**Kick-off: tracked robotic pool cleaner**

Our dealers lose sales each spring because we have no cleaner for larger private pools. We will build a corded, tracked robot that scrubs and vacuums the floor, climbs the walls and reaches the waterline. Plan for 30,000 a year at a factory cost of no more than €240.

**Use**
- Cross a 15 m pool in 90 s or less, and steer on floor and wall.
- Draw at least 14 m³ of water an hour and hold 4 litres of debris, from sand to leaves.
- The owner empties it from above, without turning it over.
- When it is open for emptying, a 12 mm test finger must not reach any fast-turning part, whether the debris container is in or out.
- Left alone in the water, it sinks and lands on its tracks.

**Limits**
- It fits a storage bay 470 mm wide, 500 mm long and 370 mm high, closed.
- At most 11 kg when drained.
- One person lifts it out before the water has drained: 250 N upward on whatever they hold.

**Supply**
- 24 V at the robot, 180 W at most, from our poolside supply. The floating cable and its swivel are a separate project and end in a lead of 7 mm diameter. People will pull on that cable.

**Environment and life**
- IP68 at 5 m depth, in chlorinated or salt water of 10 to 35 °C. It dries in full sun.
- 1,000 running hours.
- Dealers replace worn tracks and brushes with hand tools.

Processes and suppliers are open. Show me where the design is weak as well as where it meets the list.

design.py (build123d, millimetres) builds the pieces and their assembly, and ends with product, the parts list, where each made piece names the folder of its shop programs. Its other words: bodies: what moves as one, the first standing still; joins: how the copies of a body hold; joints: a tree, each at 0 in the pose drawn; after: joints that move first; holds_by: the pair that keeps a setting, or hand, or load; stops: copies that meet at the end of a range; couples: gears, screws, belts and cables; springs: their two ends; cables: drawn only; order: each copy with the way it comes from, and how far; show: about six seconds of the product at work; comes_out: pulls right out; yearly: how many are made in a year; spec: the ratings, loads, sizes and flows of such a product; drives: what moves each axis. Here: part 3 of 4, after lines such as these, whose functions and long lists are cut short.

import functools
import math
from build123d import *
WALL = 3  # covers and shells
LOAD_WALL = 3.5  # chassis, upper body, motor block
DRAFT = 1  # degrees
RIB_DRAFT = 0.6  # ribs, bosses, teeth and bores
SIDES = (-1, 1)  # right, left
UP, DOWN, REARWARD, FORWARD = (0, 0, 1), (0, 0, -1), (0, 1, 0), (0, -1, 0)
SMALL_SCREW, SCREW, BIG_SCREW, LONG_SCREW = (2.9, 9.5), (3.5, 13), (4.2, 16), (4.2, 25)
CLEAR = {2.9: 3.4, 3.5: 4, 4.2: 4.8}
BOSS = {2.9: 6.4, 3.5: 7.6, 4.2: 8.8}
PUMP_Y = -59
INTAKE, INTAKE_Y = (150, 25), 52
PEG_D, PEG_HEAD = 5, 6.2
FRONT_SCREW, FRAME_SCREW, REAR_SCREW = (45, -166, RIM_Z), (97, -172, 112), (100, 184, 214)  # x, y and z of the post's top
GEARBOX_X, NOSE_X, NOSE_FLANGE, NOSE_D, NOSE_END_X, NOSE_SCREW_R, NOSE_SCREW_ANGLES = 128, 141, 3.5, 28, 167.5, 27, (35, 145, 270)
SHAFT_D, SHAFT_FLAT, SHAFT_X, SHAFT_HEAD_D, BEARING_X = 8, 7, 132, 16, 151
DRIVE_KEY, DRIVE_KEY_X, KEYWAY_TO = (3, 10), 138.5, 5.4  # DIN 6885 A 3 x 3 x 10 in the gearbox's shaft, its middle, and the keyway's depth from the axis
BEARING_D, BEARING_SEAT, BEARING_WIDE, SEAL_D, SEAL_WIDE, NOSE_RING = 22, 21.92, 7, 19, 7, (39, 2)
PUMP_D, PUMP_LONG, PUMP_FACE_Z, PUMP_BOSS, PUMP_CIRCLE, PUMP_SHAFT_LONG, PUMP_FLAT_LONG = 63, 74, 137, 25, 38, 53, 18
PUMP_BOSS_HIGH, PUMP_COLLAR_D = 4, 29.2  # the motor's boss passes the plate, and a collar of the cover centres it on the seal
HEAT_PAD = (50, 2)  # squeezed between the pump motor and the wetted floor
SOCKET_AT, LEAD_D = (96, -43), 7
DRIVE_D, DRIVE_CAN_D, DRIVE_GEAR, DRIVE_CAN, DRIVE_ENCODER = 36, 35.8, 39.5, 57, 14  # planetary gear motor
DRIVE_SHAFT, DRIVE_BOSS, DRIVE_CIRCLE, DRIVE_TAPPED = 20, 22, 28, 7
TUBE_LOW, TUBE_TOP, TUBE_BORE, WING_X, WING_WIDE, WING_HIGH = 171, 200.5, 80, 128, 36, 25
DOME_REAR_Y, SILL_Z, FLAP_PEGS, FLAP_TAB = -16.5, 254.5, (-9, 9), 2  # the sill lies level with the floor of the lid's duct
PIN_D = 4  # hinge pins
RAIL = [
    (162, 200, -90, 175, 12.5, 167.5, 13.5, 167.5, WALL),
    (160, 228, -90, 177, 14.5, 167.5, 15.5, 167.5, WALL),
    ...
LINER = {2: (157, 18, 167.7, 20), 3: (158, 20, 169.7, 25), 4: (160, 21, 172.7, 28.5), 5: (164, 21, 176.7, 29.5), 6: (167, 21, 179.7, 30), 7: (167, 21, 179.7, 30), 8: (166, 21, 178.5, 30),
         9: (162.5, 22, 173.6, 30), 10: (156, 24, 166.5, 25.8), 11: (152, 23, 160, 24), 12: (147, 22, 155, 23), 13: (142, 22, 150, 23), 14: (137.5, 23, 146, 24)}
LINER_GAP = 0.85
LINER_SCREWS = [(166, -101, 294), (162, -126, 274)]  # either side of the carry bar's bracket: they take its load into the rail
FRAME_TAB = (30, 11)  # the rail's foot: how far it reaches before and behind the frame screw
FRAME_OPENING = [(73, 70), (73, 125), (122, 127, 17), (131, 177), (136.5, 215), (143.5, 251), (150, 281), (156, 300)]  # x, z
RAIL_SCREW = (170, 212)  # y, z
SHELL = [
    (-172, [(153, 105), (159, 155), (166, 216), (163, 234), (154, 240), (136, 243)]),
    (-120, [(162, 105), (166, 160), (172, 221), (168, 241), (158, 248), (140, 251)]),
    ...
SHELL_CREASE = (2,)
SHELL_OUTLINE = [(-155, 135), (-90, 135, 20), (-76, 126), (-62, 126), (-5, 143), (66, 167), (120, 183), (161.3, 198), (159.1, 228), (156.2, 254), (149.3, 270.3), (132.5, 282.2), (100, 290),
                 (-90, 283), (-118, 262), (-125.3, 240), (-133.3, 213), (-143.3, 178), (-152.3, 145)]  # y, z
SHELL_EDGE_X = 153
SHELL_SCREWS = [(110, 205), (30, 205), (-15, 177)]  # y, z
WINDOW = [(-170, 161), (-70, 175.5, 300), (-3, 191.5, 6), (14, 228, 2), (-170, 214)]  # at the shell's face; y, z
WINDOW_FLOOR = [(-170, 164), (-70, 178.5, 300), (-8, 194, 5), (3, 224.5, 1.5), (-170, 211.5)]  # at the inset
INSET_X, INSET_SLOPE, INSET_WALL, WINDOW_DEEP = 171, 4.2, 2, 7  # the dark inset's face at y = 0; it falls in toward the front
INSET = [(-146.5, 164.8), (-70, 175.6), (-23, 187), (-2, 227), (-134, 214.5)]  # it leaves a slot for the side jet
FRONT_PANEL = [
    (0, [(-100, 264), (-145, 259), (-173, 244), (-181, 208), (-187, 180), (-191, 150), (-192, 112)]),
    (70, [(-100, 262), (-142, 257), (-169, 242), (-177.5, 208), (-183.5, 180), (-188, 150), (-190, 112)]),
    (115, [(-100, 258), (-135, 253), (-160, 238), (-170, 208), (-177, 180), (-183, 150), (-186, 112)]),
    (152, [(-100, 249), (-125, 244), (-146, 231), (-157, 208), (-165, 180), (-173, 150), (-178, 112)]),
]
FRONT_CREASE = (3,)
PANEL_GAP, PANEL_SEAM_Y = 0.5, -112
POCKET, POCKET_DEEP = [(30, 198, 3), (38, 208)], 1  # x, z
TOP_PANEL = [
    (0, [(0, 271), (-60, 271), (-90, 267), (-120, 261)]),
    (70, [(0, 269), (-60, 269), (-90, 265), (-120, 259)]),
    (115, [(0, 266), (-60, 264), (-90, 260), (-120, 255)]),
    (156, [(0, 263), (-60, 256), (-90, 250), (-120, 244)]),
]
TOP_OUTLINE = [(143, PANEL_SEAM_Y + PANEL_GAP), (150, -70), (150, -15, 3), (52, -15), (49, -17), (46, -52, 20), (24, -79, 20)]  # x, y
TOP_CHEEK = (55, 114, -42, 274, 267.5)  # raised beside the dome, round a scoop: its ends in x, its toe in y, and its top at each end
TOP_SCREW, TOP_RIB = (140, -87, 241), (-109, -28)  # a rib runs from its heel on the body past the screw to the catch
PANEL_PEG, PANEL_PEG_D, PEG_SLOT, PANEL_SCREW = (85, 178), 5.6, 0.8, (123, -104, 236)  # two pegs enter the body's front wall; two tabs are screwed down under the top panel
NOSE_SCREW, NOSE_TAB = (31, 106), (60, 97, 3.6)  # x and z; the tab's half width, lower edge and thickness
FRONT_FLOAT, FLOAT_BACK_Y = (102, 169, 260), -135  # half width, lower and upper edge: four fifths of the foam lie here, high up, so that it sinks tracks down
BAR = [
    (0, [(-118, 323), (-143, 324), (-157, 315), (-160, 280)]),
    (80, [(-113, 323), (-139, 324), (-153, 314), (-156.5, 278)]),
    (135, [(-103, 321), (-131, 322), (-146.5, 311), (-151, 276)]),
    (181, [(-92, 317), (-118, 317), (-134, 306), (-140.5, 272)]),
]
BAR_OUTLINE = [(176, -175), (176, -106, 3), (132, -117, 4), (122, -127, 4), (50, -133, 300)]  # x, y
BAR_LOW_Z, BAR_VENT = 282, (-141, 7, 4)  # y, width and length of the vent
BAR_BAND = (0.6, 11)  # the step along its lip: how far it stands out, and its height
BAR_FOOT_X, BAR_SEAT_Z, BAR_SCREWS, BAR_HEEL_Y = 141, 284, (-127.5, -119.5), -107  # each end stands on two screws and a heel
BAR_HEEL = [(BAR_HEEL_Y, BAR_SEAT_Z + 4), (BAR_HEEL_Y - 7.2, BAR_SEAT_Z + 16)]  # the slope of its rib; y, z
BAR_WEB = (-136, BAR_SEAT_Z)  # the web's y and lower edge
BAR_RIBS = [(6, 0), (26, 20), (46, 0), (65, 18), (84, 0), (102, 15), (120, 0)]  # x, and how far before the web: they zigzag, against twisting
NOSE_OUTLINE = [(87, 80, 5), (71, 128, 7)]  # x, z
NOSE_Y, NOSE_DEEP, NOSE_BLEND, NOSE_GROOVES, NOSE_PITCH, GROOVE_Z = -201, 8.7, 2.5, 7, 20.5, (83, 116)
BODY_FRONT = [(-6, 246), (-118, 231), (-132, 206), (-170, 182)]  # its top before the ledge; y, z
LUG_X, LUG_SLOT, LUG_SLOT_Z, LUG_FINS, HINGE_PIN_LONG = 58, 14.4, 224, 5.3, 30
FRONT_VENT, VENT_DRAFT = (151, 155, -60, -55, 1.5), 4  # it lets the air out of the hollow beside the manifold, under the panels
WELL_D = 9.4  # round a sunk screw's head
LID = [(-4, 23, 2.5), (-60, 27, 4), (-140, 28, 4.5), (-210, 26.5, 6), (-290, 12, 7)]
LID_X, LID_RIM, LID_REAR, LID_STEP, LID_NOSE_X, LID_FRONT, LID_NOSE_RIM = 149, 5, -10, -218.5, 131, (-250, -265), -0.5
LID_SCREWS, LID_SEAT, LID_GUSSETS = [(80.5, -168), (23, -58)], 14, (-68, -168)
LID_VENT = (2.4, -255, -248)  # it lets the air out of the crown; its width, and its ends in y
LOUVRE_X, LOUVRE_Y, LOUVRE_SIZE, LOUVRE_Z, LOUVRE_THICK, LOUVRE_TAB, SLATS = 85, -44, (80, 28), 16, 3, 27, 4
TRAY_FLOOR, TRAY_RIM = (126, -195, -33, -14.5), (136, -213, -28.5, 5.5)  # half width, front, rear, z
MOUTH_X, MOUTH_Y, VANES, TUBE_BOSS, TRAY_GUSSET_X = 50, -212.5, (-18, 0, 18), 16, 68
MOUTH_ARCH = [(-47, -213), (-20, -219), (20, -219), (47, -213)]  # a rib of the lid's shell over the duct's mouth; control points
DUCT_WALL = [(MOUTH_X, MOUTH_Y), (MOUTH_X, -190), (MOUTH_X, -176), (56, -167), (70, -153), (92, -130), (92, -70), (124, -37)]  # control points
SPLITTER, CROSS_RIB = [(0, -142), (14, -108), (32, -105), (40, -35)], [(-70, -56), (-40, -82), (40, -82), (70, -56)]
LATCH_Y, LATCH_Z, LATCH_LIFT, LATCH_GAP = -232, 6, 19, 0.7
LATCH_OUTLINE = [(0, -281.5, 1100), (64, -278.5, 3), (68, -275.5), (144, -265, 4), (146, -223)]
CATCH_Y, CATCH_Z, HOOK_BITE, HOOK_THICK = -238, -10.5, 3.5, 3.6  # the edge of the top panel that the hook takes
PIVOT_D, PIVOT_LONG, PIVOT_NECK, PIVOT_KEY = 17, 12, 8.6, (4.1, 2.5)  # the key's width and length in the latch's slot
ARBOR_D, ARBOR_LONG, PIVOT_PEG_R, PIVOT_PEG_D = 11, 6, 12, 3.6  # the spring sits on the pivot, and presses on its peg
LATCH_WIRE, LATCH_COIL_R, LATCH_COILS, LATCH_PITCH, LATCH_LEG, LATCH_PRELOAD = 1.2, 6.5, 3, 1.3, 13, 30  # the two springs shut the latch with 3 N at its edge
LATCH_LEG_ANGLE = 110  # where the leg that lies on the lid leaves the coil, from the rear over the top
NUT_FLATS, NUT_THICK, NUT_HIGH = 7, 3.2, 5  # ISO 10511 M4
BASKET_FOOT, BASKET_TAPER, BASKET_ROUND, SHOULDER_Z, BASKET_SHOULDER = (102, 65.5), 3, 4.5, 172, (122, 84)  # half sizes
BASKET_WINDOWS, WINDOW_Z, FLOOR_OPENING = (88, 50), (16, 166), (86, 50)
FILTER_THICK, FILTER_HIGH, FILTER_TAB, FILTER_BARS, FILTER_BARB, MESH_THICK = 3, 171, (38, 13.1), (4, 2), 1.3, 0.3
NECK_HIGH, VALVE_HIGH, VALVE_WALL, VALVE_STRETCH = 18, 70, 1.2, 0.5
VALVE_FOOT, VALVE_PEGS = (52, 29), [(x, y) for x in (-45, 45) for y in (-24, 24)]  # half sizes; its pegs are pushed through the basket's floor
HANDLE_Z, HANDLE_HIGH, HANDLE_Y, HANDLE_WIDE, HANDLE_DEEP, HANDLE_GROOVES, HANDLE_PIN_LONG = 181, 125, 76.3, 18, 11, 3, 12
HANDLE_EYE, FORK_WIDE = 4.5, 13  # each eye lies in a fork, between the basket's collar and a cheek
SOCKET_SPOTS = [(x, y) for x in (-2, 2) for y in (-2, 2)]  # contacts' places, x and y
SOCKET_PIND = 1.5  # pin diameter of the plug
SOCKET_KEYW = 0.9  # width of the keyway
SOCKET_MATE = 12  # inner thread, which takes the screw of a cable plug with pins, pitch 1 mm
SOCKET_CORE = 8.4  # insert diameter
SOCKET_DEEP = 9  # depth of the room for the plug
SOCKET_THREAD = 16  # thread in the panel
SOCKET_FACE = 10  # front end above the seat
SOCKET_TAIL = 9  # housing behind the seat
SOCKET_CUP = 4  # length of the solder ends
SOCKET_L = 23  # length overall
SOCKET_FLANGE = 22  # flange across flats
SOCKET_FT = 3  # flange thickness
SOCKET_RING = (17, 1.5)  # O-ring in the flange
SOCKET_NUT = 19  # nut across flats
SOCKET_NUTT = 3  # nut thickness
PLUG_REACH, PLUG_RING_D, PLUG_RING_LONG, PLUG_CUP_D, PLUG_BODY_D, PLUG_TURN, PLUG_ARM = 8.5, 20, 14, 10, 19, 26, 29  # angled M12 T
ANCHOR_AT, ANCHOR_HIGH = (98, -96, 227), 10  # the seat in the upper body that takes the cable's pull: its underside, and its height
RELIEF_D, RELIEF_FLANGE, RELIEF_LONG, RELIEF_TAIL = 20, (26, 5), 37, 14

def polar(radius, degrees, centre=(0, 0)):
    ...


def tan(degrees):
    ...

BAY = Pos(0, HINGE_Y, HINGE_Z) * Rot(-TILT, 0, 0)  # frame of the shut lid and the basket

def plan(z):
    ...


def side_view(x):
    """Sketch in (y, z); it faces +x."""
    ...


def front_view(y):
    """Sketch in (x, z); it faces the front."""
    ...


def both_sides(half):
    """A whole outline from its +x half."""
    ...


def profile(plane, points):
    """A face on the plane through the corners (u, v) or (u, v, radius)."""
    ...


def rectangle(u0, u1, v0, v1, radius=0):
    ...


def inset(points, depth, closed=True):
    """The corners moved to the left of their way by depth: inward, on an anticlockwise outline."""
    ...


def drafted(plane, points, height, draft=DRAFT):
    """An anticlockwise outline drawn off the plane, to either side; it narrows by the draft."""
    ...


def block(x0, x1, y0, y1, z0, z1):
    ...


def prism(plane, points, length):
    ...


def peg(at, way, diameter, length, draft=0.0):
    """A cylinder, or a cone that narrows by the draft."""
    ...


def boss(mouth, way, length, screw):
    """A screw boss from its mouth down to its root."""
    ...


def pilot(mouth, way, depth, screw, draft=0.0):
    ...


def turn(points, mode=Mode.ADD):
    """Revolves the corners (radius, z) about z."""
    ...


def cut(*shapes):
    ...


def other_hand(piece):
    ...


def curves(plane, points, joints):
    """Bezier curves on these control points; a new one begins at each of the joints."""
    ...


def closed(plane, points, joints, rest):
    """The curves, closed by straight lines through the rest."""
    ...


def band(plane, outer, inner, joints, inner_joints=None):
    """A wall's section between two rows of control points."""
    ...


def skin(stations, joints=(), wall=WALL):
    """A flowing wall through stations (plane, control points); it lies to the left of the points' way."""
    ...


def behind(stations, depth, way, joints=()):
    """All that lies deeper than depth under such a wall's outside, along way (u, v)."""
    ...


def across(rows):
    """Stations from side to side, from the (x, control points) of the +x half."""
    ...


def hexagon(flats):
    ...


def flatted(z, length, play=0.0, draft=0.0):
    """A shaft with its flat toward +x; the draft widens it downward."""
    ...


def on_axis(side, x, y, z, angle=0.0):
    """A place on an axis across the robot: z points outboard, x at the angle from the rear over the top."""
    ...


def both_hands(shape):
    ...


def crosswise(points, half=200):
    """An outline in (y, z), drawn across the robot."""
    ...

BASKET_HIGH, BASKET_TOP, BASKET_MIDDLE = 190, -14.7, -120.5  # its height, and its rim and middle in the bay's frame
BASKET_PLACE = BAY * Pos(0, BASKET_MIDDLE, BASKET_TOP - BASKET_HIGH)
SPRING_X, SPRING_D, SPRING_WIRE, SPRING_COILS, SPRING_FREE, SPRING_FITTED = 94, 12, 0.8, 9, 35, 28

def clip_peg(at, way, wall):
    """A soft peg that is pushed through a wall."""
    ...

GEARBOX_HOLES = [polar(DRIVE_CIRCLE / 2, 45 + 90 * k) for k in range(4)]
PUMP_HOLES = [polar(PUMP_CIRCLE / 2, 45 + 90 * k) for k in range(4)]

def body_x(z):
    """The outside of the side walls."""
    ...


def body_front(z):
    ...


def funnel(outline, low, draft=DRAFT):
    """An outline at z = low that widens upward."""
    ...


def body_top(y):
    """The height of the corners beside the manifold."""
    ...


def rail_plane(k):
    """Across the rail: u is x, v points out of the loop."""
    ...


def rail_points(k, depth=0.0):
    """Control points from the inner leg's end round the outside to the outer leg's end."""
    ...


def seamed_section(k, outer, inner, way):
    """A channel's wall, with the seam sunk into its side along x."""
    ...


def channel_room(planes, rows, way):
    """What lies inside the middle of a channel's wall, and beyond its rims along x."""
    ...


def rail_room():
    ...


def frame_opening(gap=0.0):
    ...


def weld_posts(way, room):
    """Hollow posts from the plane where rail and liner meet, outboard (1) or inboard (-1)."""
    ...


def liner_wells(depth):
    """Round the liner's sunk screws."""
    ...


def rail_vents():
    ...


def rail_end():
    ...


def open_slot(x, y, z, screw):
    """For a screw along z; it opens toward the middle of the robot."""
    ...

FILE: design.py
def make_left_rail():
    with BuildPart() as rail:
        add(Solid.make_loft([seamed_section(k, rail_points(k), rail_points(k, WALL), -1) for k in range(len(RAIL))]))
        cut(frame_opening(), rail_end(), *rail_vents())
        x, y, z = FRAME_SCREW
        add(drafted(side_view(x - 6), rectangle(y - FRAME_TAB[0], y + FRAME_TAB[1], z + 0.06, z + LOAD_WALL - 0.06), 70, -RIB_DRAFT) & rail_room() - open_slot(x, y, z - 1, LONG_SCREW))
        mouth = (body_x(RAIL_SCREW[1] - 4), *RAIL_SCREW)
        add([*weld_posts(1, rail_room()), boss(mouth, (1, 0, 0), 15, SMALL_SCREW) & rail_room(), *[boss(at, (1, 0, 0), 30, SCREW) & rail_room() for at in LINER_SCREWS]])
        cut(pilot(mouth, (1, 0, 0), 6.8, SMALL_SCREW), *[pilot(at, (1, 0, 0), 14, SCREW, RIB_DRAFT) for at in LINER_SCREWS])
    return rail.part


def make_right_rail():
    return other_hand(make_left_rail())


def liner_points(k, depth=0.0):
    x, shoulder, top_x, top = LINER[k]
    low_x, top_round = RAIL[k][7] - LINER_GAP, min(8, 0.75 * (top_x - x))
    rise = (top - shoulder) / (top_x - x)
    points = [(top_x, top), ((x + top_round + top_x) / 2, (shoulder + rise * top_round + top) / 2), (x + top_round, shoulder + rise * top_round), (x, shoulder),
              (x, shoulder - top_round), (x, 7.5), (x, 1.2), (x + 8, 0.6), (low_x, 0)]
    points = inset(points, depth, False)
    return [(low_x, points[-1][1]), *points[-2:0:-1], (top_x, points[0][1])]


@functools.cache
def liner_room():
    return channel_room([rail_plane(k) for k in LINER], [liner_points(k, WALL / 2) for k in LINER], 1)


def bar_screw_holes():
    return [peg((BAR_FOOT_X, y, BAR_SEAT_Z - LOAD_WALL - 0.2), UP, CLEAR[SCREW[0]], 80) for y in BAR_SCREWS]


def make_left_liner():
    with BuildPart() as liner:
        add(Solid.make_loft([seamed_section(k, liner_points(k), liner_points(k, WALL), 1) for k in LINER]))
        x, z, front, rear = BAR_FOOT_X, BAR_SEAT_Z, BAR_SCREWS[0] - 6.2, BAR_HEEL_Y + 1
        under, toe = z - LOAD_WALL + 0.06, BAR_SCREWS[1] + 6.2
        channel = [(front, z - 17), (front + 2.2, z - 17), (front + 2.2, under), (toe - 2.2, under), (toe - 2.2, z - 11), (toe, z - 11), (toe, under), (rear, under), (rear, z - 0.06), (front, z - 0.06)]
        bracket = drafted(side_view(x - 5), channel, 20, -RIB_DRAFT) & prism(front_view(0), [(x - 5, z + 1), (x - 5, z - 6), (x + 15, z - 17), (x + 15, z + 1)], 200)  # for the carry bar
        add([*weld_posts(-1, liner_room()), bracket - liner_room(), *[well & liner_room() for well in liner_wells(WALL)]])
        cut(*bar_screw_holes(), *liner_wells(0), *[peg(at, (-1, 0, 0), CLEAR[SCREW[0]], WALL) for at in LINER_SCREWS])
    return liner.part


def make_right_liner():
    return other_hand(make_left_liner())


SHELL_STATIONS = [(front_view(y), points) for y, points in SHELL]


INSET_PLANE = Plane((INSET_X, 0, 0), x_dir=(tan(INSET_SLOPE), 1, 0), z_dir=(1, -tan(INSET_SLOPE), 0))


@functools.cache
def shell_room(depth=WALL / 2):
    return behind(SHELL_STATIONS, depth, (-60, 0), SHELL_CREASE)


def window_recess(more, low=0.0):
    """From the inset outward; its flanks are the window's facets."""
    rows = [(level, [tuple(a + (b - a) * (level / WINDOW_DEEP if k < 3 else 0.5) for k, (a, b) in enumerate(zip(p, q))) for p, q in zip(WINDOW_FLOOR, WINDOW)]) for level in (low, WINDOW_DEEP + 7)]
    return Solid.make_loft([profile(INSET_PLANE.offset(level), inset(points, -more)).outer_wire() for level, points in rows], ruled=True)


def make_left_shell():
    with BuildPart() as shell:
        add(skin(SHELL_STATIONS, SHELL_CREASE))
        add(window_recess(3) & shell_room())
        cut(window_recess(0, -1))
        extrude(profile(side_view(SHELL_EDGE_X), SHELL_OUTLINE), 40, mode=Mode.INTERSECT)
        for y, z in SHELL_SCREWS:
            mouth = (body_x(z - 4), y, z)
            add(boss(mouth, (1, 0, 0), 20, SMALL_SCREW) & shell_room())
            cut(pilot(mouth, (1, 0, 0), 6.8, SMALL_SCREW))
    return shell.part


def make_right_shell():
    return other_hand(make_left_shell())


def make_inset():
    with BuildPart() as plate:
        extrude(profile(plan(-INSET_WALL), INSET), INSET_WALL)
    return plate.part


@functools.cache
def front_room(depth=WALL / 2):
    return behind(across(FRONT_PANEL), depth, (150, 0), FRONT_CREASE)


NOSE_BACK = NOSE_Y + NOSE_DEEP
PANEL_BOSS_Y = body_front(PANEL_PEG[1] - 4)


def panel_screw_holes():
    return both_hands(peg(PANEL_SCREW, UP, CLEAR[SCREW[0]], 60))


def make_front_panel():
    half, low, thick = NOSE_TAB
    with BuildPart() as panel:
        add(skin(across(FRONT_PANEL), FRONT_CREASE))
        add(prism(front_view(PANEL_SEAM_Y), inset(both_sides([(73, 116), *FRAME_OPENING[1:]]), PANEL_GAP), 100), mode=Mode.INTERSECT)
        cut(prism(front_view(-170), both_sides(POCKET), 30) - front_room(POCKET_DEEP))
        add(drafted(front_view(NOSE_BACK + thick), rectangle(-half, half, low, 119, 3), thick))
        x, y, z = PANEL_SCREW
        tab = drafted(front_view(y + 6), rectangle(x - 6, x + 6, z + 0.08, z + 2.2), 60, -RIB_DRAFT)
        web = drafted(front_view(PANEL_SEAM_Y - 1), rectangle(x - 0.8, x + 0.8, z + 1, 262), 45, -RIB_DRAFT)
        add([*both_hands((tab + web) & (front_room() + block(0, 150, PANEL_SEAM_Y, 0, 200, 245)))])
        cut(*panel_screw_holes())
        for side in SIDES:
            shoulder = (side * PANEL_PEG[0], PANEL_BOSS_Y, PANEL_PEG[1])
            add([boss(shoulder, FORWARD, 40, SCREW) & front_room(), peg(shoulder, REARWARD, PANEL_PEG_D, LOAD_WALL + 1, RIB_DRAFT)])
            cut(pilot(Vector(shoulder) + Vector(0, LOAD_WALL + 1, 0), FORWARD, 40, SCREW, RIB_DRAFT) & front_room(WALL), peg((side * NOSE_SCREW[0], NOSE_BACK, NOSE_SCREW[1]), REARWARD, CLEAR[SMALL_SCREW[0]], thick))
    return panel.part


def behind_float():
    """The float's back follows the upper body."""
    wall = body_front(FRONT_FLOAT[1]) - 0.2
    return crosswise([(wall, 100), (0, 100), (0, 300), (FLOAT_BACK_Y, 300), (FLOAT_BACK_Y, BODY_FRONT[2][1] - 1), (wall, BODY_FRONT[2][1] - 14)])


def make_front_float():
    half, low, high = FRONT_FLOAT
    with BuildPart() as foam:
        add(drafted(front_view(FLOAT_BACK_Y), rectangle(-half, half, low, high, 8), 60, 2) & front_room(WALL + 0.3))
        cut(behind_float(), *both_hands(peg((PANEL_PEG[0], body_front(low), PANEL_PEG[1]), FORWARD, BOSS[SCREW[0]] + 0.4, 40, -RIB_DRAFT)))
    return foam.part


def nose_hull(depth):
    return drafted(front_view(NOSE_BACK), inset(both_sides(NOSE_OUTLINE), depth), NOSE_DEEP - depth, 15)


def make_nose():
    with BuildPart() as nose:
        add(nose_hull(0))
        fillet(nose.faces().sort_by(Axis.Y)[0].edges(), NOSE_BLEND)
        cut(nose_hull(LOAD_WALL))
        middles = [(k - NOSE_GROOVES // 2) * NOSE_PITCH for k in range(NOSE_GROOVES)]
        cut(*[drafted(front_view(NOSE_Y - 0.1), rectangle(x - 1.8, x + 1.8, NOSE_OUTLINE[0][1] - 5, GROOVE_Z[1], 1.7), -1.6, 30) for x in middles])
        add(both_hands(boss((NOSE_SCREW[0], NOSE_BACK, NOSE_SCREW[1]), FORWARD, NOSE_DEEP - 2, SMALL_SCREW)))
        cut(*both_hands(pilot((NOSE_SCREW[0], NOSE_BACK, NOSE_SCREW[1]), FORWARD, NOSE_DEEP - 2, SMALL_SCREW)))
    return nose.part


@functools.cache
def top_room(depth=WALL / 2):
    return behind(across(TOP_PANEL), depth, (0, -80))


def top_well(depth):
    """Round a sunk screw."""
    x, y, z = TOP_SCREW
    return peg((x, y, z + WALL - depth), UP, WELL_D - 2 + 1.6 * depth, 30, -DRAFT)


def make_top_panel():
    notch = LID_NOSE_X - 0.5
    catch = (BAY * Pos(0, CATCH_Y, CATCH_Z)).position
    with BuildPart() as panel:
        add(skin(across(TOP_PANEL)))
        extrude(profile(plan(230), both_sides(TOP_OUTLINE)), 60, mode=Mode.INTERSECT)
        cheek = rectangle(TOP_OUTLINE[3][0] + 5, notch - 6, -19, -16.6)
        post = rectangle(WING_X - 4.4, WING_X - 1.6, PUMP_Y - 14, PUMP_Y + 14)  # it clamps a flap, and holds the manifold down by it
        under = [top_well(WALL), drafted(plan(270), cheek, -18, RIB_DRAFT), drafted(plan(270), post, TUBE_TOP + WING_HIGH + 0.8 * FLAP_TAB - 270, RIB_DRAFT),
                 block(notch - 1, TOP_SCREW[0], catch.Y, catch.Y + 8, 240, 270) & BAY * block(0, 200, -300, 0, CATCH_Z, 20)]
        x, (heel, end) = TOP_SCREW[0], TOP_RIB
        edge = crosswise([(heel, body_top(heel)), (heel + 5, body_top(heel + 5)), (heel + 12, TOP_SCREW[2] + 0.3), (PUMP_Y, TOP_SCREW[2] + 0.3), (end, body_top(end) + 4), (end + 0.5, 270), (heel - 0.5, 270)])
        under += [drafted(plan(260), rectangle(x - 1.2, x + 1.2, heel - 1, end + 1), -30, RIB_DRAFT) & edge, drafted(plan(262), rectangle(WING_X - 3, x, PUMP_Y - 9, PUMP_Y - 7), TOP_SCREW[2] + 1 - 262, RIB_DRAFT)]
        add([shape for left in under for shape in both_hands(left & top_room())])
        (x0, x1, toe, high, low), rear = TOP_CHEEK, TOP_OUTLINE[3][1] - 1
        raised = drafted(plan(260), rectangle(x0, x1, toe, rear), 20) - drafted(plan(260), rectangle(x0 + 4, x1 - 3, toe - 5, rear - 3.2, 1.5), 20, -DRAFT)
        raised &= prism(front_view(0), [(x0, 260), (x1, 260), (x1, low), (x0, high)], 60) & crosswise([(toe, 260), (rear, 260), (rear, high + 1), (rear - 3, high + 1), (toe, 265)])
        add(both_hands(raised - top_room()))
        cut(peg(ANCHOR_AT, UP, RELIEF_D + 0.2, 50, -RIB_DRAFT))
        cut(*[hole for left in (top_well(0), peg(TOP_SCREW, UP, CLEAR[SCREW[0]], WALL), block(notch, notch + HOOK_THICK + 2.5, catch.Y - 18, catch.Y, 240, 280)) for hole in both_hands(left)])
    return panel.part


@functools.cache
def bar_room(depth=LOAD_WALL / 2):
    return behind(across(BAR), depth, (0, -80))

def bar_band(plane, points):
    """The section of the step along the lip, at one station."""
    face, (proud, high) = curves(Plane.XY, points, ())[0], BAR_BAND
    top, low = face @ (1 - high / face.length), face @ 1
    return profile(plane, [(top.X + 1.2, top.Y + 0.8), (top.X - proud, top.Y), (low.X - proud, low.Y + 1), (low.X + 1.2, low.Y + 1)]).outer_wire()


def make_carry_bar():
    y, wide, long = BAR_VENT
    with BuildPart() as bar:
        add(skin(across(BAR), wall=LOAD_WALL))
        add(Solid.make_loft([bar_band(plane, points) for plane, points in across(BAR)]))
        extrude(profile(plan(BAR_LOW_Z), both_sides(BAR_OUTLINE)), 60, mode=Mode.INTERSECT)
        (web, low), x, seat = BAR_WEB, BAR_FOOT_X, BAR_SEAT_Z
        zigzag = [(u, web - v) for u, v in BAR_RIBS]
        ribs = [drafted(plan(low + 1), [*inset([a, b], -0.8, False), *inset([b, a], -0.8, False)], 35, -RIB_DRAFT) for a, b in zip(zigzag, zigzag[1:])]
        foot = crosswise([(-160, seat), (BAR_HEEL_Y, seat), *BAR_HEEL, (BAR_HEEL[-1][0], 330), (-160, 330)])
        ribs += [drafted(plan(seat), rectangle(x - 1.1, x + 1.1, -160, BAR_HEEL_Y + 1), 40, -RIB_DRAFT) & foot, drafted(plan(low), rectangle(-1, x, web - 1, web + 1), 35, -RIB_DRAFT)]
        add([shape for left in (*[boss((x, foot_y, seat), UP, 40, SCREW) for foot_y in BAR_SCREWS], *ribs) for shape in both_hands(left & bar_room())])
        cut(*[hole for foot_y in BAR_SCREWS for hole in both_hands(pilot((x, foot_y, seat), UP, 40, SCREW, RIB_DRAFT) & bar_room(WALL))], block(-wide / 2, wide / 2, y - long / 2, y + long / 2, 300, 330))
    return bar.part


# Lid


@functools.cache
def lid_hull(depth):
    """The lid's crown and sides as a solid, depth under their outside."""
    wires = []
    for y, crown, fall in LID:
        edge = crown - fall
        half = [(LID_X + 1.4, -15), (LID_X - 0.7, edge - 6), (LID_X - 1, edge - 0.3), (LID_X - 8, edge), (60, edge + fall / 0.75)]
        wires.append(closed(front_view(y), inset(both_sides(half), depth, False), (1, 3, 6, 8), ()))
    return Solid.make_loft(wires)


def lid_plan(depth, front=0.0):
    """What the latch leaves of the lid."""
    half = [(0, LID_FRONT[1] - front, 900), (LID_NOSE_X - depth, LID_FRONT[0] - front), (LID_NOSE_X - depth, LID_STEP + depth), (170, LID_STEP + depth), (170, 0)]
    return drafted(plan(-2), both_sides(half), 40, RIB_DRAFT)


def lid_inside(depth):
    return lid_hull(depth) & lid_plan(depth, 10)


def louvre_window(more):
    (wide, long), x, y = LOUVRE_SIZE, LOUVRE_X, LOUVRE_Y
    return drafted(plan(LOUVRE_Z), rectangle(x - wide / 2 - more, x + wide / 2 + more, y - long / 2 - more, y + long / 2 + more, 3 + more), 20, -3)


def lid_vent():
    wide, front, rear = LID_VENT
    return funnel(rectangle(-wide / 2, wide / 2, front, rear, 1), LID_SEAT, VENT_DRAFT)


def pivot_hole():
    return peg((LID_NOSE_X - WALL - 0.5, LATCH_Y, LATCH_Z), (1, 0, 0), PIVOT_NECK + 0.2, 50)


LOUVRE_SCREW = (LOUVRE_X, LOUVRE_Y - LOUVRE_TAB, LOUVRE_Z)


def make_lid_shell():
    with BuildPart() as lid:
        add(lid_hull(0) & lid_plan(0))
        cut(lid_inside(WALL))
        add(crosswise([(LID_REAR, LID_RIM), (LID_REAR, 40), (-280, 40), (-280, LID_NOSE_RIM), (LID_STEP - 5, LID_NOSE_RIM), (LID_STEP - 1, LID_RIM)]), mode=Mode.INTERSECT)
        seats = [*[(x, y, LID_SEAT) for x, y in LID_SCREWS], LOUVRE_SCREW]
        gussets = [drafted(plan(28), rectangle(TRAY_RIM[0] + 1, LID_X, y - 1, y + 1), LID_RIM + 1 - 28, RIB_DRAFT) for y in LID_GUSSETS]
        under_leg = on_axis(1, 100, LATCH_Y, LATCH_Z, LATCH_LEG_ANGLE) * block(-20, LATCH_COIL_R + LATCH_WIRE / 2, -30, 30, 0, 40)
        rest = drafted(plan(20), rectangle(PIVOT_FACE_X - ARBOR_LONG - 1, LID_NOSE_X - 1, LATCH_Y - 14, LATCH_Y - 11.6), -14, RIB_DRAFT) - under_leg  # for the latch's spring
        add([shape for left in (louvre_window(2), rest, *gussets, *[boss(seat, UP, 20, SMALL_SCREW) for seat in seats]) for shape in both_hands(left & lid_hull(WALL / 2))])
        add(standing_wall(MOUTH_ARCH, (), 19.5, 26, 2) & lid_hull(WALL / 2))
        cut(lid_vent())
        cut(*[hole for left in (louvre_window(0), pivot_hole(), *[pilot(seat, UP, 7.2, SMALL_SCREW) for seat in seats]) for hole in both_hands(left)])
    return lid.part


SLAT_PITCH = LOUVRE_SIZE[1] / SLATS
SLAT_PLACES = [(k - (SLATS - 1) / 2) * SLAT_PITCH for k in range(SLATS)]


def make_louvre():
    """Its top lies on z = 0; the slats aim the jet up and to the rear."""
    wide, long = LOUVRE_SIZE[0] / 2, LOUVRE_SIZE[1] / 2
    with BuildPart() as louvre:
        outline = [(9, -LOUVRE_TAB - 9, 7), (13, -long - 3), (wide + 3, -long - 3, 3), (wide + 3, long + 1), (wide - 3, long + 7.5, 3)]
        extrude(profile(plan(-LOUVRE_THICK), both_sides(outline)), LOUVRE_THICK)
        cut(block(-wide, wide, -long, long, -LOUVRE_THICK, 0), peg((0, -LOUVRE_TAB, 0), DOWN, CLEAR[SMALL_SCREW[0]], LOUVRE_THICK))
        add([crosswise([(y - 1.8, -LOUVRE_THICK), (y - 0.2, -LOUVRE_THICK), (y + 1.8, 0), (y + 0.2, 0)], wide + 1) for y in SLAT_PLACES])
    return louvre.part


def tray(depth, top=0.0):
    """The duct plate's dish and mouth, depth under their outside."""
    (x0, front0, rear0, low), (x1, front1, rear1, high) = TRAY_FLOOR, TRAY_RIM
    wires = []
    for z in (low + depth, high + top):
        share = (z - low) / (high - low)
        x, front, rear = x0 + share * (x1 - x0), front0 + share * (front1 - front0), rear0 + share * (rear1 - rear0)
        wires.append(profile(plan(z), rectangle(1.1 * depth - x, x - 1.1 * depth, front + 1.1 * depth, rear - depth, 8 - depth)).outer_wire())
    half = MOUTH_X + 1.8 - 0.65 * depth
    return Solid.make_loft(wires, ruled=True) + drafted(plan(low + depth), rectangle(-half, half, MOUTH_Y + 0.6 - 4 * depth, front0 + 12), high + top - low - depth, -1.5)


def standing_wall(points, joints, low, high, thick=2.4):
    """A curved rib on these control points, thinner at its top."""
    wires = []
    for z in (low, high):
        half = thick / 2 - (z - low) * tan(RIB_DRAFT)
        wires.append(band(plan(z), inset(points, -half, False), inset(points, half, False), joints))
    return Solid.make_loft(wires, ruled=True)


def screw_tubes(depth):
    return [tube for x, y in LID_SCREWS for tube in both_hands(peg((x, y, LID_SEAT - depth), DOWN, TUBE_BOSS - 2 - 1.6 * depth, LID_SEAT - TRAY_FLOOR[3] - 1 + depth, -1.5))]


def hinge_bore():
    return peg((LUG_X - LUG_FINS - 2, 0, 0), (1, 0, 0), PIN_D - 0.03, 120)


def make_duct_plate():
    low, rim = TRAY_FLOOR[3], TRAY_RIM[3]
    floor, rear = low + WALL, TRAY_FLOOR[2]
    with BuildPart() as plate:
        add(tray(0))
        fins = [LUG_X + side * LUG_FINS for side in SIDES]
        lug = crosswise([(rim, rim + 1), (rear, rim + 1), (rear - 2, low + 0.5), (-16, -11.5, 20), (rim - 0.3, -rim, 5)])
        add([fin for x in fins for fin in both_hands(drafted(plan(rim), rectangle(x - 1.5, x + 1.5, rear - 2, rim + 1), low - rim, RIB_DRAFT) & lug)])
        cut(tray(WALL, 1))
        room = lid_hull(WALL + 0.3) - block(-150, 150, LOUVRE_Y - LOUVRE_SIZE[1] / 2 - 5, 0, LOUVRE_Z - LOUVRE_THICK - 0.3, 40)
        walls = [standing_wall(DUCT_WALL, (1, 4), floor - 1, 27) & room, standing_wall(SPLITTER, (), floor - 1, 27) & room]
        walls.append(drafted(plan(rim - 1), rectangle(SPLITTER[-1][0] - 1, DUCT_WALL[-1][0] + 2, TRAY_RIM[2] - 3, TRAY_RIM[2] - 0.6), 10, RIB_DRAFT) & room)  # under the louvre's rear edge
        gusset = crosswise([(rear + 3.4, rim - 0.5), (rear - 6, rim - 0.5, 8), (rear - 22, floor - 1), (rear - 1, floor - 1)])
        walls += [drafted(plan(floor - 1), rectangle(x - 1.1, x + 1.1, rear - 23, rear + 5), 20, RIB_DRAFT) & gusset for x in fins]
        front = TRAY_RIM[1]
        walls.append(drafted(plan(floor), rectangle(TRAY_GUSSET_X - 1, TRAY_GUSSET_X + 1, front, front + 13), rim - 1 - floor, RIB_DRAFT) & tray(WALL / 2))
        add([*[wall for left in walls for wall in both_hands(left)], standing_wall(CROSS_RIB, (), floor - 1, floor + 5, 2), *screw_tubes(0)])
        vane = crosswise([(MOUTH_Y + 2, floor - 1), (MOUTH_Y + 26, floor - 1), (MOUTH_Y + 6, floor + 13, 2), (MOUTH_Y + 3, floor + 13)])
        add([drafted(plan(floor - 1), rectangle(x - 1, x + 1, MOUTH_Y, MOUTH_Y + 30), 16, RIB_DRAFT) & vane for x in VANES])
        cut(*screw_tubes(WALL), *both_hands(hinge_bore()), *[hole for x, y in LID_SCREWS for hole in both_hands(peg((x, y, LID_SEAT), DOWN, CLEAR[SMALL_SCREW[0]], WALL))])
    return plate.part


LATCH_INNER_X = LID_NOSE_X + LATCH_GAP


def latch_opening(more, front):
    half = [(0, LID_FRONT[1] - front - more, 900), (LATCH_INNER_X + more, LID_FRONT[0] - front - more), (LATCH_INNER_X + more, -200)]
    return both_sides(half)


def latch_hull(depth):
    """The latch bar as a solid, depth under its outside; it is open below."""
    outside = drafted(plan(-depth), inset(both_sides(LATCH_OUTLINE), depth), 32, DRAFT) & lid_hull(depth - WALL - 0.1)
    return outside - drafted(plan(-3), latch_opening(0.7 * depth, 4), 40, -RIB_DRAFT if depth else RIB_DRAFT)


def latch_slot():
    """For the pivot's key and screw; it opens downward."""
    half, top = PIVOT_KEY[0] / 2 + 0.1, LATCH_Z + PIVOT_NECK / 2 + 0.3
    return prism(side_view(LATCH_INNER_X - 1), [(LATCH_Y - half - 0.1, 0), (LATCH_Y + half + 0.1, 0), (LATCH_Y + half - 0.03, top, 0.4), (LATCH_Y - half + 0.03, top, 0.4)], HOOK_THICK + 1.5)


def hook_throat():
    return block(LATCH_INNER_X - 0.5, 170, CATCH_Y - 0.5, LATCH_Y + 3, CATCH_Z - 0.3, 0)


def make_latch_bar():
    outer, tip = LATCH_OUTLINE[-1][0], CATCH_Y + HOOK_BITE
    with BuildPart() as latch:
        add(latch_hull(0))
        cut(latch_hull(WALL))
        lip = prism(plan(5), latch_opening(0.7, 4), 25) - prism(plan(5), latch_opening(2, -8), 25)  # it lies on the lid's edge
        add((lip & lid_hull(-WALL - 0.1)) - lid_hull(-0.1))
        cheek = drafted(plan(0), rectangle(LATCH_INNER_X + 1, LATCH_INNER_X + HOOK_THICK, CATCH_Y - 9, LATCH_Y + 5), 26, -RIB_DRAFT)
        trap = NUT_FLATS / 2 + 0.2  # for the nut
        ribs = [drafted(plan(1), rectangle(LATCH_INNER_X + 1, outer - 1.8, LATCH_Y + y0, LATCH_Y + y1), 25, -RIB_DRAFT) for y0, y1 in ((-trap - 1.8, -trap), (trap, trap + 3))]
        add([shape for left in (cheek, *ribs) for shape in both_hands(left & lid_hull(-1))])
        hook = [(CATCH_Y - 9, 0), (CATCH_Y - 8, CATCH_Z - 7.5, 4), (tip - HOOK_BITE - 0.9, CATCH_Z - 7.5, 1), (tip, CATCH_Z - 1.5), (tip, 0)]  # its ramp clicks it over the catch
        add(both_hands(drafted(plan(0), rectangle(LATCH_INNER_X, LATCH_INNER_X + HOOK_THICK, CATCH_Y - 10, tip + 1), -20, RIB_DRAFT) & crosswise(hook) - hook_throat()))
        cut(*both_hands(latch_slot()))
    return latch.part


PIVOT_FACE_X = LID_NOSE_X - WALL - 0.55
PIVOT_NECK_LONG = LATCH_INNER_X - 0.14 - PIVOT_FACE_X


def make_latch_pivot():
    """Its neck turns in the lid's wall; z = 0 is its shoulder, z points outboard and x to the rear."""
    neck, (wide, long), r = PIVOT_NECK_LONG, PIVOT_KEY, PIVOT_D / 2
    with BuildPart() as pivot:
        turn([(2.2, neck + long), (2.15, neck), (2.35, -PIVOT_LONG), (4.3, -PIVOT_LONG), (4.5, -ARBOR_LONG - 2.5), (r - 2, -ARBOR_LONG - 2.5), (r - 1.8, -PIVOT_LONG), (r - 0.1, -PIVOT_LONG), (r, -ARBOR_LONG),
              (ARBOR_D / 2 + 0.07, -ARBOR_LONG), (ARBOR_D / 2, 0), (PIVOT_NECK / 2, 0), (PIVOT_NECK / 2 - 0.07, neck + long)])
        cut(*[block(side * wide / 2, side * r, -r, r, neck, neck + long) for side in SIDES])
        add(drafted(plan(-ARBOR_LONG), [(r - 2, -4), (PIVOT_PEG_R + 2.5, -2.3, 2), (PIVOT_PEG_R + 2.5, 2.3, 2), (r - 2, 4)], -2.5))
        add(peg((PIVOT_PEG_R, 0, -ARBOR_LONG), UP, PIVOT_PEG_D, ARBOR_LONG - 0.2, RIB_DRAFT))
    return pivot.part


PEG_LEG_ANGLE = math.degrees(math.acos((LATCH_COIL_R + (LATCH_WIRE + PIVOT_PEG_D) / 2) / PIVOT_PEG_R))  # where the leg that lies on the peg leaves the coil
LATCH_WOUND = 360 * LATCH_COILS + LATCH_LEG_ANGLE - PEG_LEG_ANGLE
COIL_LONG = LATCH_PITCH * LATCH_WOUND / 360


def latch_wire():
    """Leg, coil and leg; the coil begins on +x, and each leg runs outward from it."""
    coil = Edge.make_helix(LATCH_PITCH, COIL_LONG, LATCH_COIL_R)
    first, last = (Vector(*polar(LATCH_LEG, angle + 90)) for angle in (0, LATCH_WOUND))
    return [Edge.make_tangent_arc(coil @ 0, -(coil % 0), coil @ 0 - first), coil, Edge.make_tangent_arc(coil @ 1, coil % 1, coil @ 1 + last)]


def make_latch_spring():
    path = Wire(latch_wire())
    with BuildPart() as spring:
        with BuildSketch(Plane(path @ 0, z_dir=path % 0)):
            Circle(LATCH_WIRE / 2)
        sweep(path=path)
    return spring.part


# Basket


def basket_half(z, depth=0.0):
    return [size + z * tan(BASKET_TAPER) - depth for size in BASKET_FOOT]


def centred(half, radius=0):
    return rectangle(-half[0], half[0], -half[1], half[1], radius)


def basket_hull(low, high, depth):
    return Solid.make_loft([profile(plan(z), centred(basket_half(z, depth), BASKET_ROUND - depth)).outer_wire() for z in (low, high)], ruled=True)


def handle_eye():
    return peg((0, basket_half(HANDLE_Z, WALL + 0.5)[1], HANDLE_Z), REARWARD, PIN_D + 0.2, 40)


def side_window():
    return block(BASKET_FOOT[0] - 2 * WALL, 150, -BASKET_WINDOWS[1], BASKET_WINDOWS[1], *WINDOW_Z)


def rear_window():
    return block(-BASKET_WINDOWS[0], BASKET_WINDOWS[0], BASKET_FOOT[1] - 2 * WALL, 110, *WINDOW_Z)


def make_basket_frame():
    collar = [size + 0.2 for size in basket_half(BASKET_HIGH)]
    with BuildPart() as frame:
        add(basket_hull(0, SHOULDER_Z - 1, 0))
        extrude(profile(plan(SHOULDER_Z - WALL), centred(BASKET_SHOULDER, 8)), WALL)
        add(drafted(plan(SHOULDER_Z), centred(collar, BASKET_ROUND + 1), BASKET_HIGH - SHOULDER_Z, RIB_DRAFT))
        cheek = drafted(plan(SHOULDER_Z), rectangle(-FORK_WIDE / 2, FORK_WIDE / 2, HANDLE_Y + HANDLE_EYE + 0.05, BASKET_SHOULDER[1]), HANDLE_Z + 6 - SHOULDER_Z, RIB_DRAFT)
        cheek &= prism(front_view(100), [(-7, SHOULDER_Z), (7, SHOULDER_Z), (5, HANDLE_Z + 5.5, 4.5), (-5, HANDLE_Z + 5.5, 4.5)], 30)
        add([cheek, cheek.mirror(Plane.XZ)])
        add([peg((side * SPRING_X, 0, 0), DOWN, SPRING_D - 2 * SPRING_WIRE - 0.4, 3, 10) - peg((side * SPRING_X, 0, -3), UP, 4.5, 3, 10) for side in SIDES])
        cut(basket_hull(WALL, BASKET_HIGH + 1, WALL), prism(plan(0), centred(FLOOR_OPENING, 5), WALL))
        cut(*both_hands(side_window()), *[hole for rear in (rear_window(), handle_eye()) for hole in (rear, rear.mirror(Plane.XZ))])
    return frame.part


NECK = (INTAKE[0] / 2 + WALL, INTAKE[1] / 2 + WALL)


def make_basket_floor():
    """It lies on the frame's flange; its underside is z = 0."""
    half = basket_half(WALL, WALL + 0.3)
    curb, skirt = basket_half(2 * WALL, WALL + FILTER_THICK + 0.15), (NECK[0] + 0.6, NECK[1] + 1.4)
    with BuildPart() as floor:
        extrude(profile(plan(0), centred(half, 2)), WALL)
        add(drafted(plan(WALL), centred(curb, 3), 6) - drafted(plan(WALL), inset(centred(curb, 3), 2), 6, -DRAFT))  # it holds the filter panels' feet
        add(drafted(plan(WALL), centred(NECK, 7), NECK_HIGH, RIB_DRAFT))
        add(drafted(plan(0), inset(centred(skirt, 7), -2.2), -8) - drafted(plan(0), centred(skirt, 7), -8, -DRAFT))  # round the chassis' intake
        cut(drafted(plan(0), inset(centred(NECK, 7), WALL), NECK_HIGH + WALL, -RIB_DRAFT), *[peg((x, y, 0), UP, PEG_D - 0.06, WALL) for x, y in VALVE_PEGS])
    return floor.part


def valve_hull(depth):
    """A duckbill; the water opens its lips."""
    cuff = [size + VALVE_WALL - VALVE_STRETCH - depth for size in NECK]
    levels = [(0, cuff, 8 - depth), (NECK_HIGH + 1, [size - 0.2 for size in cuff], 7.8 - depth), (VALVE_HIGH, (cuff[0] - 3, VALVE_WALL + 0.5 - depth), VALVE_WALL + 0.4 - depth)]
    return Solid.make_loft([profile(plan(z), centred(half, radius)).outer_wire() for z, half, radius in levels], ruled=True)


def make_inlet_valve():
    with BuildPart() as valve:
        add(valve_hull(0))
        extrude(profile(plan(0), centred(VALVE_FOOT, 4)), VALVE_WALL)
        add([clip_peg((x, y, 0), DOWN, WALL) for x, y in VALVE_PEGS])
        cut(valve_hull(VALVE_WALL))
    return valve.part


FILTER_FOOT = 2 * WALL + 0.1
FILTER_HALVES = (basket_half(FILTER_FOOT, WALL + 2.2)[0], basket_half(FILTER_FOOT, WALL + FILTER_THICK + 0.2)[1])  # long and short panels, at the foot
FILTER_PLACES = [BASKET_PLACE * Rot(0, 0, 90 * k) * Pos(0, basket_half(FILTER_FOOT, WALL + 0.05)[1 - k % 2], FILTER_FOOT) * Rot(90 - BASKET_TAPER, 0, 0) for k in range(4)]


def filter_outline(half, depth):
    wide = half + FILTER_HIGH * tan(BASKET_TAPER)
    return inset([(-half, 0), (half, 0), (wide, FILTER_HIGH), (-wide, FILTER_HIGH)], depth)


def mesh_outline(half):
    return [(x, min(y, FILTER_HIGH - 18)) for x, y in filter_outline(half, 4)]


def filter_mesh(half):
    with BuildPart() as mesh:
        extrude(profile(plan(0), mesh_outline(half)), MESH_THICK)
    return mesh.part


def filter_panel(half, columns, tab, guides):
    """Its outside lies on z = 0, and y is up. A barb takes the top edge of the frame's window."""
    low, high, wide = 12, FILTER_HIGH - 22, half - 9
    catch = (WINDOW_Z[1] - FILTER_FOOT) / math.cos(math.radians(BASKET_TAPER)) - 0.15
    with BuildPart() as panel:
        with BuildSketch():
            add(profile(plan(0), filter_outline(half, 0)))
            add(profile(plan(0), rectangle(-tab, tab, FILTER_HIGH - 10, FILTER_HIGH + FILTER_TAB[1], 5)))
            with Locations((0, (low + high) / 2)):
                with GridLocations(2 * wide / columns, (high - low) / 2, columns, 2):
                    RectangleRounded(2 * wide / columns - 3, (high - low) / 2 - 3, 2, mode=Mode.SUBTRACT)
        extrude(amount=FILTER_THICK)
        add(prism(side_view(-12), [(catch, 0), (catch - 7, 0), (catch - 1, -FILTER_BARB), (catch, -FILTER_BARB)], 24))
        if guides:  # for the edges of the short panels
            ribs = drafted(plan(FILTER_THICK), filter_outline(half, 1), 2.5, 2) - drafted(plan(FILTER_THICK), filter_outline(half, 2.8), 2.5, -2)
            add(ribs & block(-150, 150, low, FILTER_HIGH - 5, 0, 10))
        cut(filter_mesh(half))
    return panel.part


def make_long_mesh():
    return filter_mesh(FILTER_HALVES[0])


def make_short_mesh():
    return filter_mesh(FILTER_HALVES[1])


def make_long_filter():
    return filter_panel(FILTER_HALVES[0], FILTER_BARS[0], FILTER_TAB[0], guides=True)


def make_short_filter():
    return filter_panel(FILTER_HALVES[1], FILTER_BARS[1], FILTER_TAB[0] / 2, guides=False)


HANDLE_ROUND = 4  # inside its corners


def handle_bore():
    return peg((0, HANDLE_Y - 0.5, 0), REARWARD, PIN_D - 0.06, 40)


def make_basket_handle():
    """A grooved bow in the y-z plane; it turns about y."""
    half, top, pitch = HANDLE_WIDE / 2, HANDLE_HIGH - HANDLE_DEEP, (HANDLE_WIDE - WALL) / HANDLE_GROOVES
    comb = [(-half, 0.1), (0, 0), (half, 0.1), (half, HANDLE_DEEP, 0.8)]
    for k in range(HANDLE_GROOVES):
        x = half - WALL / 2 - (k + 0.5) * pitch
        comb += [(x + 1.45, HANDLE_DEEP, 0.5), (x + 1.1, LOAD_WALL), (x - 1.1, LOAD_WALL), (x - 1.45, HANDLE_DEEP, 0.5)]
    with BuildPart() as handle:
        with BuildLine(Plane.YZ) as bow:
            FilletPolyline((HANDLE_Y, half), (HANDLE_Y, top), (-HANDLE_Y, top), (-HANDLE_Y, half), radius=HANDLE_ROUND)
        sweep(profile(Plane((0, HANDLE_Y, half)), [*comb, (-half, HANDLE_DEEP, 0.8)]), bow.line)
        end = [(-half, 0.4 - half, half - 0.1), (half, 0.4 - half, half - 0.1), (half, half + 1), (-half, half + 1)]
        eye = prism(front_view(HANDLE_Y + HANDLE_EYE), end, HANDLE_EYE) & prism(Plane((0, HANDLE_Y, -half)), [*comb[:3], (half, HANDLE_DEEP), (-half, HANDLE_DEEP)], 2 * half + 1)
        add([eye - handle_bore(), (eye - handle_bore()).mirror(Plane.XZ)])
    return handle.part


# Bought parts


@functools.cache
def pan_screw(diameter, length, head, high, point):
    """The head bears on z = 0; the shank points to -z."""
    with BuildPart() as screw:
        turn([(0, -length), (diameter / 2 - point[0], -length), (diameter / 2, point[1] - length), (diameter / 2, 0), (head / 2, 0), (head / 2, 0.55 * high), (0.33 * head, high), (0, high)])
        with BuildSketch(plan(high)):  # cross recess
            Rectangle(0.55 * head, 0.13 * head)
            Rectangle(0.13 * head, 0.55 * head)
        extrude(amount=-0.55 * high, mode=Mode.SUBTRACT)
    return screw.part


def make_tapping_screw(size):
    diameter, length = size
    return pan_screw(diameter, length, 1.9 * diameter, 0.83 * diameter, (0.4 * diameter, 0.8 * diameter))


def make_machine_screw(diameter, length):
    """ISO 7045."""
    return pan_screw(diameter, length, *{3: (5.6, 2.4), 4: (8, 3.1)}[diameter], (0.11 * diameter, 0.12 * diameter))


def make_clip(size):
    groove, outside, thick = size
    with BuildPart() as clip:
        turn(rectangle(groove / 2, outside / 2, 0, thick))
        cut(block(0, outside, -0.44 * groove, 0.44 * groove, 0, thick))
    return clip.part


def make_heat_pad():
    side, thick = HEAT_PAD
    with BuildPart() as pad:
        with BuildSketch():
            Rectangle(side, side)
        extrude(amount=-thick)
    return pad.part


def make_nut():
    with BuildPart() as nut:
        extrude(profile(plan(0), hexagon(NUT_FLATS)), NUT_THICK)
        turn([(0, NUT_THICK), (3.3, NUT_THICK), (3.3, NUT_HIGH - 0.5), (2.8, NUT_HIGH), (0, NUT_HIGH)])
        Hole(2)
    return nut.part


def make_threaded_insert():
    with BuildPart() as insert:
        turn(rectangle(2, 2.5, -8, 0))
    return insert.part


def make_dowel(diameter, length):
    r, ease = diameter / 2, diameter / 10
    with BuildPart() as pin:
        turn([(0, 0), (r - ease, 0), (r, ease), (r, length - ease), (r - ease, length), (0, length)])
    return pin.part


def make_grooved_pin(length):
    """ISO 8742: the burrs of three grooves bite into the hole, over the middle third."""
    with BuildPart() as pin:
        add(make_dowel(PIN_D, length))
        groove = prism(plan(length / 3), [(PIN_D / 2 - 0.4, 0), (PIN_D / 2 + 0.1, -0.35), (PIN_D / 2 + 0.1, 0.35)], length / 3)
        cut(*[Rot(0, 0, angle) * groove for angle in (0, 120, 240)])
    return pin.part


def make_bearing_inner():
    with BuildPart() as ring:
        turn(rectangle(SHAFT_D / 2, 6.25, 0, BEARING_WIDE))
    return ring.part


def make_bearing_outer():
    with BuildPart() as ring:
        turn([(6.3, 0.3), (9.2, 0.3), (9.2, 0), (BEARING_D / 2, 0), (BEARING_D / 2, BEARING_WIDE), (9.2, BEARING_WIDE), (9.2, BEARING_WIDE - 0.3), (6.3, BEARING_WIDE - 0.3)])
    return ring.part


def make_shaft_seal():
    """Its open side, at +z, faces the water."""
    r, out = SHAFT_D / 2, SEAL_D / 2
    with BuildPart() as seal:
        turn([(out - 0.4, 0), (out, 0.7), (out, 6.3), (out - 0.4, SEAL_WIDE), (out - 1.4, SEAL_WIDE), (out - 1.5, 2), (r + 2.1, 2), (r + 2.4, 5.6), (r + 1.6, 6.6), (r - 0.15, 5), (r + 1.2, 2), (r - 0.1, 0.7), (r + 1.5, 0)])
    return seal.part


def make_o_ring(size):
    with BuildPart() as ring:
        Torus((size[0] + size[1]) / 2, size[1] / 2)
    return ring.part


def make_drive_gearbox():
    with BuildPart() as box:
        turn([(0, 2.5), (DRIVE_BOSS / 2, 2.5), (DRIVE_BOSS / 2, 0), (DRIVE_D / 2 - 0.4, 0), (DRIVE_D / 2, -0.4), (DRIVE_D / 2, -DRIVE_GEAR), (0, -DRIVE_GEAR)])
        cut(peg((0, 0, 3), DOWN, SHAFT_D + 0.2, DRIVE_TAPPED + 3), *[peg((x, y, 0), DOWN, 3, DRIVE_TAPPED) for x, y in GEARBOX_HOLES])
    return box.part


def make_drive_motor():
    end = -DRIVE_GEAR - DRIVE_CAN
    with BuildPart() as motor:
        turn([(0, -DRIVE_GEAR), (DRIVE_CAN_D / 2, -DRIVE_GEAR), (DRIVE_CAN_D / 2, end, 1), (0.45 * DRIVE_CAN_D, end), (0.45 * DRIVE_CAN_D, end - DRIVE_ENCODER), (0, end - DRIVE_ENCODER)])
        add(block(4.7, 9.7, -7.5, 7.5, end - DRIVE_ENCODER - 4.5, end - DRIVE_ENCODER))  # six-way plug
    return motor.part


def make_drive_shaft():
    """With its key, toward +x."""
    r, (wide, long) = SHAFT_D / 2, DRIVE_KEY
    with BuildPart() as shaft:
        turn([(0, -DRIVE_TAPPED), (r, -DRIVE_TAPPED), (r, DRIVE_SHAFT - 0.6), (r - 0.6, DRIVE_SHAFT), (0, DRIVE_SHAFT)])
        with BuildSketch(side_view(KEYWAY_TO - 0.2)):
            with Locations((0, DRIVE_KEY_X - GEARBOX_X)):
                SlotOverall(long, wide - 0.02, rotation=90)
        extrude(amount=-wide)
    return shaft.part


def make_pump_motor():
    r = PUMP_D / 2
    with BuildPart() as motor:
        turn([(0, PUMP_BOSS_HIGH), (PUMP_BOSS / 2, PUMP_BOSS_HIGH), (PUMP_BOSS / 2, 0), (r, 0, 1), (r, -10), (r - 0.6, -10), (r - 0.6, -54), (r, -54), (r, -PUMP_LONG, 2), (0, -PUMP_LONG)])
        cut(peg((0, 0, PUMP_BOSS_HIGH), DOWN, SHAFT_D + 0.2, PUMP_BOSS_HIGH + PUMP_LONG - 10), *[peg((x, y, 0), DOWN, 4, 9) for x, y in PUMP_HOLES])
    return motor.part


def make_pump_shaft():
    with BuildPart() as shaft:
        add(peg((0, 0, 10 - PUMP_LONG), UP, SHAFT_D, PUMP_LONG - 10 + PUMP_SHAFT_LONG - PUMP_FLAT_LONG))
        add(flatted(PUMP_SHAFT_LONG - PUMP_FLAT_LONG, PUMP_FLAT_LONG))
        cut(peg((0, 0, PUMP_SHAFT_LONG), DOWN, 4, 10))
    return shaft.part


def make_basket_spring():
    with BuildPart() as spring:
        turn(rectangle(SPRING_D / 2 - SPRING_WIRE, SPRING_D / 2, 0, SPRING_FITTED))
    return spring.part


def make_socket_shell():
    ring = sum(SOCKET_RING) / 2
    with BuildPart() as shell:
        with Locations((0, 0, -SOCKET_TAIL)):
            Cylinder(SOCKET_THREAD / 2, SOCKET_TAIL + SOCKET_FACE, align=(Align.CENTER, Align.CENTER, Align.MIN))
        extrude(profile(plan(0), hexagon(SOCKET_FLANGE)), SOCKET_FT, dir=DOWN)
        turn(rectangle(ring - 1, ring + 1, -0.75 * SOCKET_RING[1], 0), Mode.SUBTRACT)
        chamfer(shell.faces().sort_by(Axis.Z)[-1].edges(), 0.4)
        Cylinder(SOCKET_MATE / 2, 3 * SOCKET_L, mode=Mode.SUBTRACT)
    return shell.part


def make_socket_insert():
    with BuildPart() as insert:
        with Locations((0, 0, -SOCKET_TAIL)):
            Cylinder(SOCKET_MATE / 2, SOCKET_TAIL + SOCKET_FACE - SOCKET_DEEP, align=(Align.CENTER, Align.CENTER, Align.MIN))
            Cylinder(SOCKET_CORE / 2, SOCKET_TAIL + SOCKET_FACE - 0.5, align=(Align.CENTER, Align.CENTER, Align.MIN))
        with Locations((SOCKET_CORE / 2, 0, SOCKET_FACE)):  # keyway of the coding
            Box(0.7, SOCKET_KEYW, 2 * SOCKET_DEEP, mode=Mode.SUBTRACT)
        with Locations(*SOCKET_SPOTS):
            Cylinder(SOCKET_PIND / 2 + 0.23, 3 * SOCKET_L, mode=Mode.SUBTRACT)
    return insert.part


def make_socket_contacts():
    with BuildPart() as contacts:
        with BuildSketch(Plane.XY.offset(-SOCKET_TAIL - SOCKET_CUP)):
            with Locations(*SOCKET_SPOTS):
                Circle(SOCKET_PIND / 2 + 0.23)
        extrude(amount=SOCKET_L - 0.8)
        for z, depth in ((SOCKET_FACE - 0.8, -SOCKET_DEEP), (-SOCKET_TAIL - SOCKET_CUP, SOCKET_CUP - 0.8)):  # for the plug's pins, and for the solder
            with BuildSketch(Plane.XY.offset(z)):
                with Locations(*SOCKET_SPOTS):
                    Circle(SOCKET_PIND / 2 + 0.02)
            extrude(amount=depth, mode=Mode.SUBTRACT)
    return contacts.part


def make_socket_nut():
    with BuildPart() as nut:
        with BuildSketch(plan(LOAD_WALL)):
            RegularPolygon(SOCKET_NUT / 2, 6, major_radius=False)
            Circle(SOCKET_THREAD / 2 + 0.04, mode=Mode.SUBTRACT)
        extrude(amount=SOCKET_NUTT)
    return nut.part


def make_plug_body():
    """The ring's front end lies on z = 0; the lead leaves toward +x."""
    with BuildPart() as body:
        turn([(0, PLUG_REACH + 0.5), (SOCKET_CORE / 2 + 0.15, PLUG_REACH + 0.5), (SOCKET_CORE / 2 + 0.15, 0.4), (PLUG_CUP_D / 2, 0.4), (PLUG_CUP_D / 2, PLUG_RING_LONG + 0.1),
              (PLUG_BODY_D / 2, PLUG_RING_LONG + 0.1), (PLUG_BODY_D / 2, PLUG_TURN + PLUG_BODY_D / 2, 5), (0, PLUG_TURN + PLUG_BODY_D / 2)])
        add(peg((0, 0, PLUG_TURN), (1, 0, 0), PLUG_BODY_D - 3, PLUG_ARM, 5))
        cut(peg((PLUG_ARM, 0, PLUG_TURN), (-1, 0, 0), LEAD_D, 12), *[peg((x, y, 0), UP, SOCKET_PIND, PLUG_RING_LONG) for x, y in SOCKET_SPOTS])
    return body.part


def make_plug_ring():
    with BuildPart() as ring:
        turn([(PLUG_CUP_D / 2 + 0.1, 0), (SOCKET_MATE / 2 - 0.4, 0), (SOCKET_MATE / 2, 0.4), (SOCKET_MATE / 2, PLUG_RING_LONG), (PLUG_CUP_D / 2 + 0.1, PLUG_RING_LONG)])
        with BuildSketch(plan(PLUG_REACH)):
            Circle(PLUG_RING_D / 2)
            Circle(SOCKET_MATE / 2, mode=Mode.SUBTRACT)
            with PolarLocations(PLUG_RING_D / 2, 24):
                Rectangle(0.7, 0.7, mode=Mode.SUBTRACT)
        extrude(amount=PLUG_RING_LONG - PLUG_REACH)
    return ring.part


def make_plug_pins():
    with BuildPart() as pins:
        with BuildSketch(plan(1.5)):
            with Locations(*SOCKET_SPOTS):
                Circle(SOCKET_PIND / 2)
        extrude(amount=PLUG_RING_LONG - 1.5)
    return pins.part
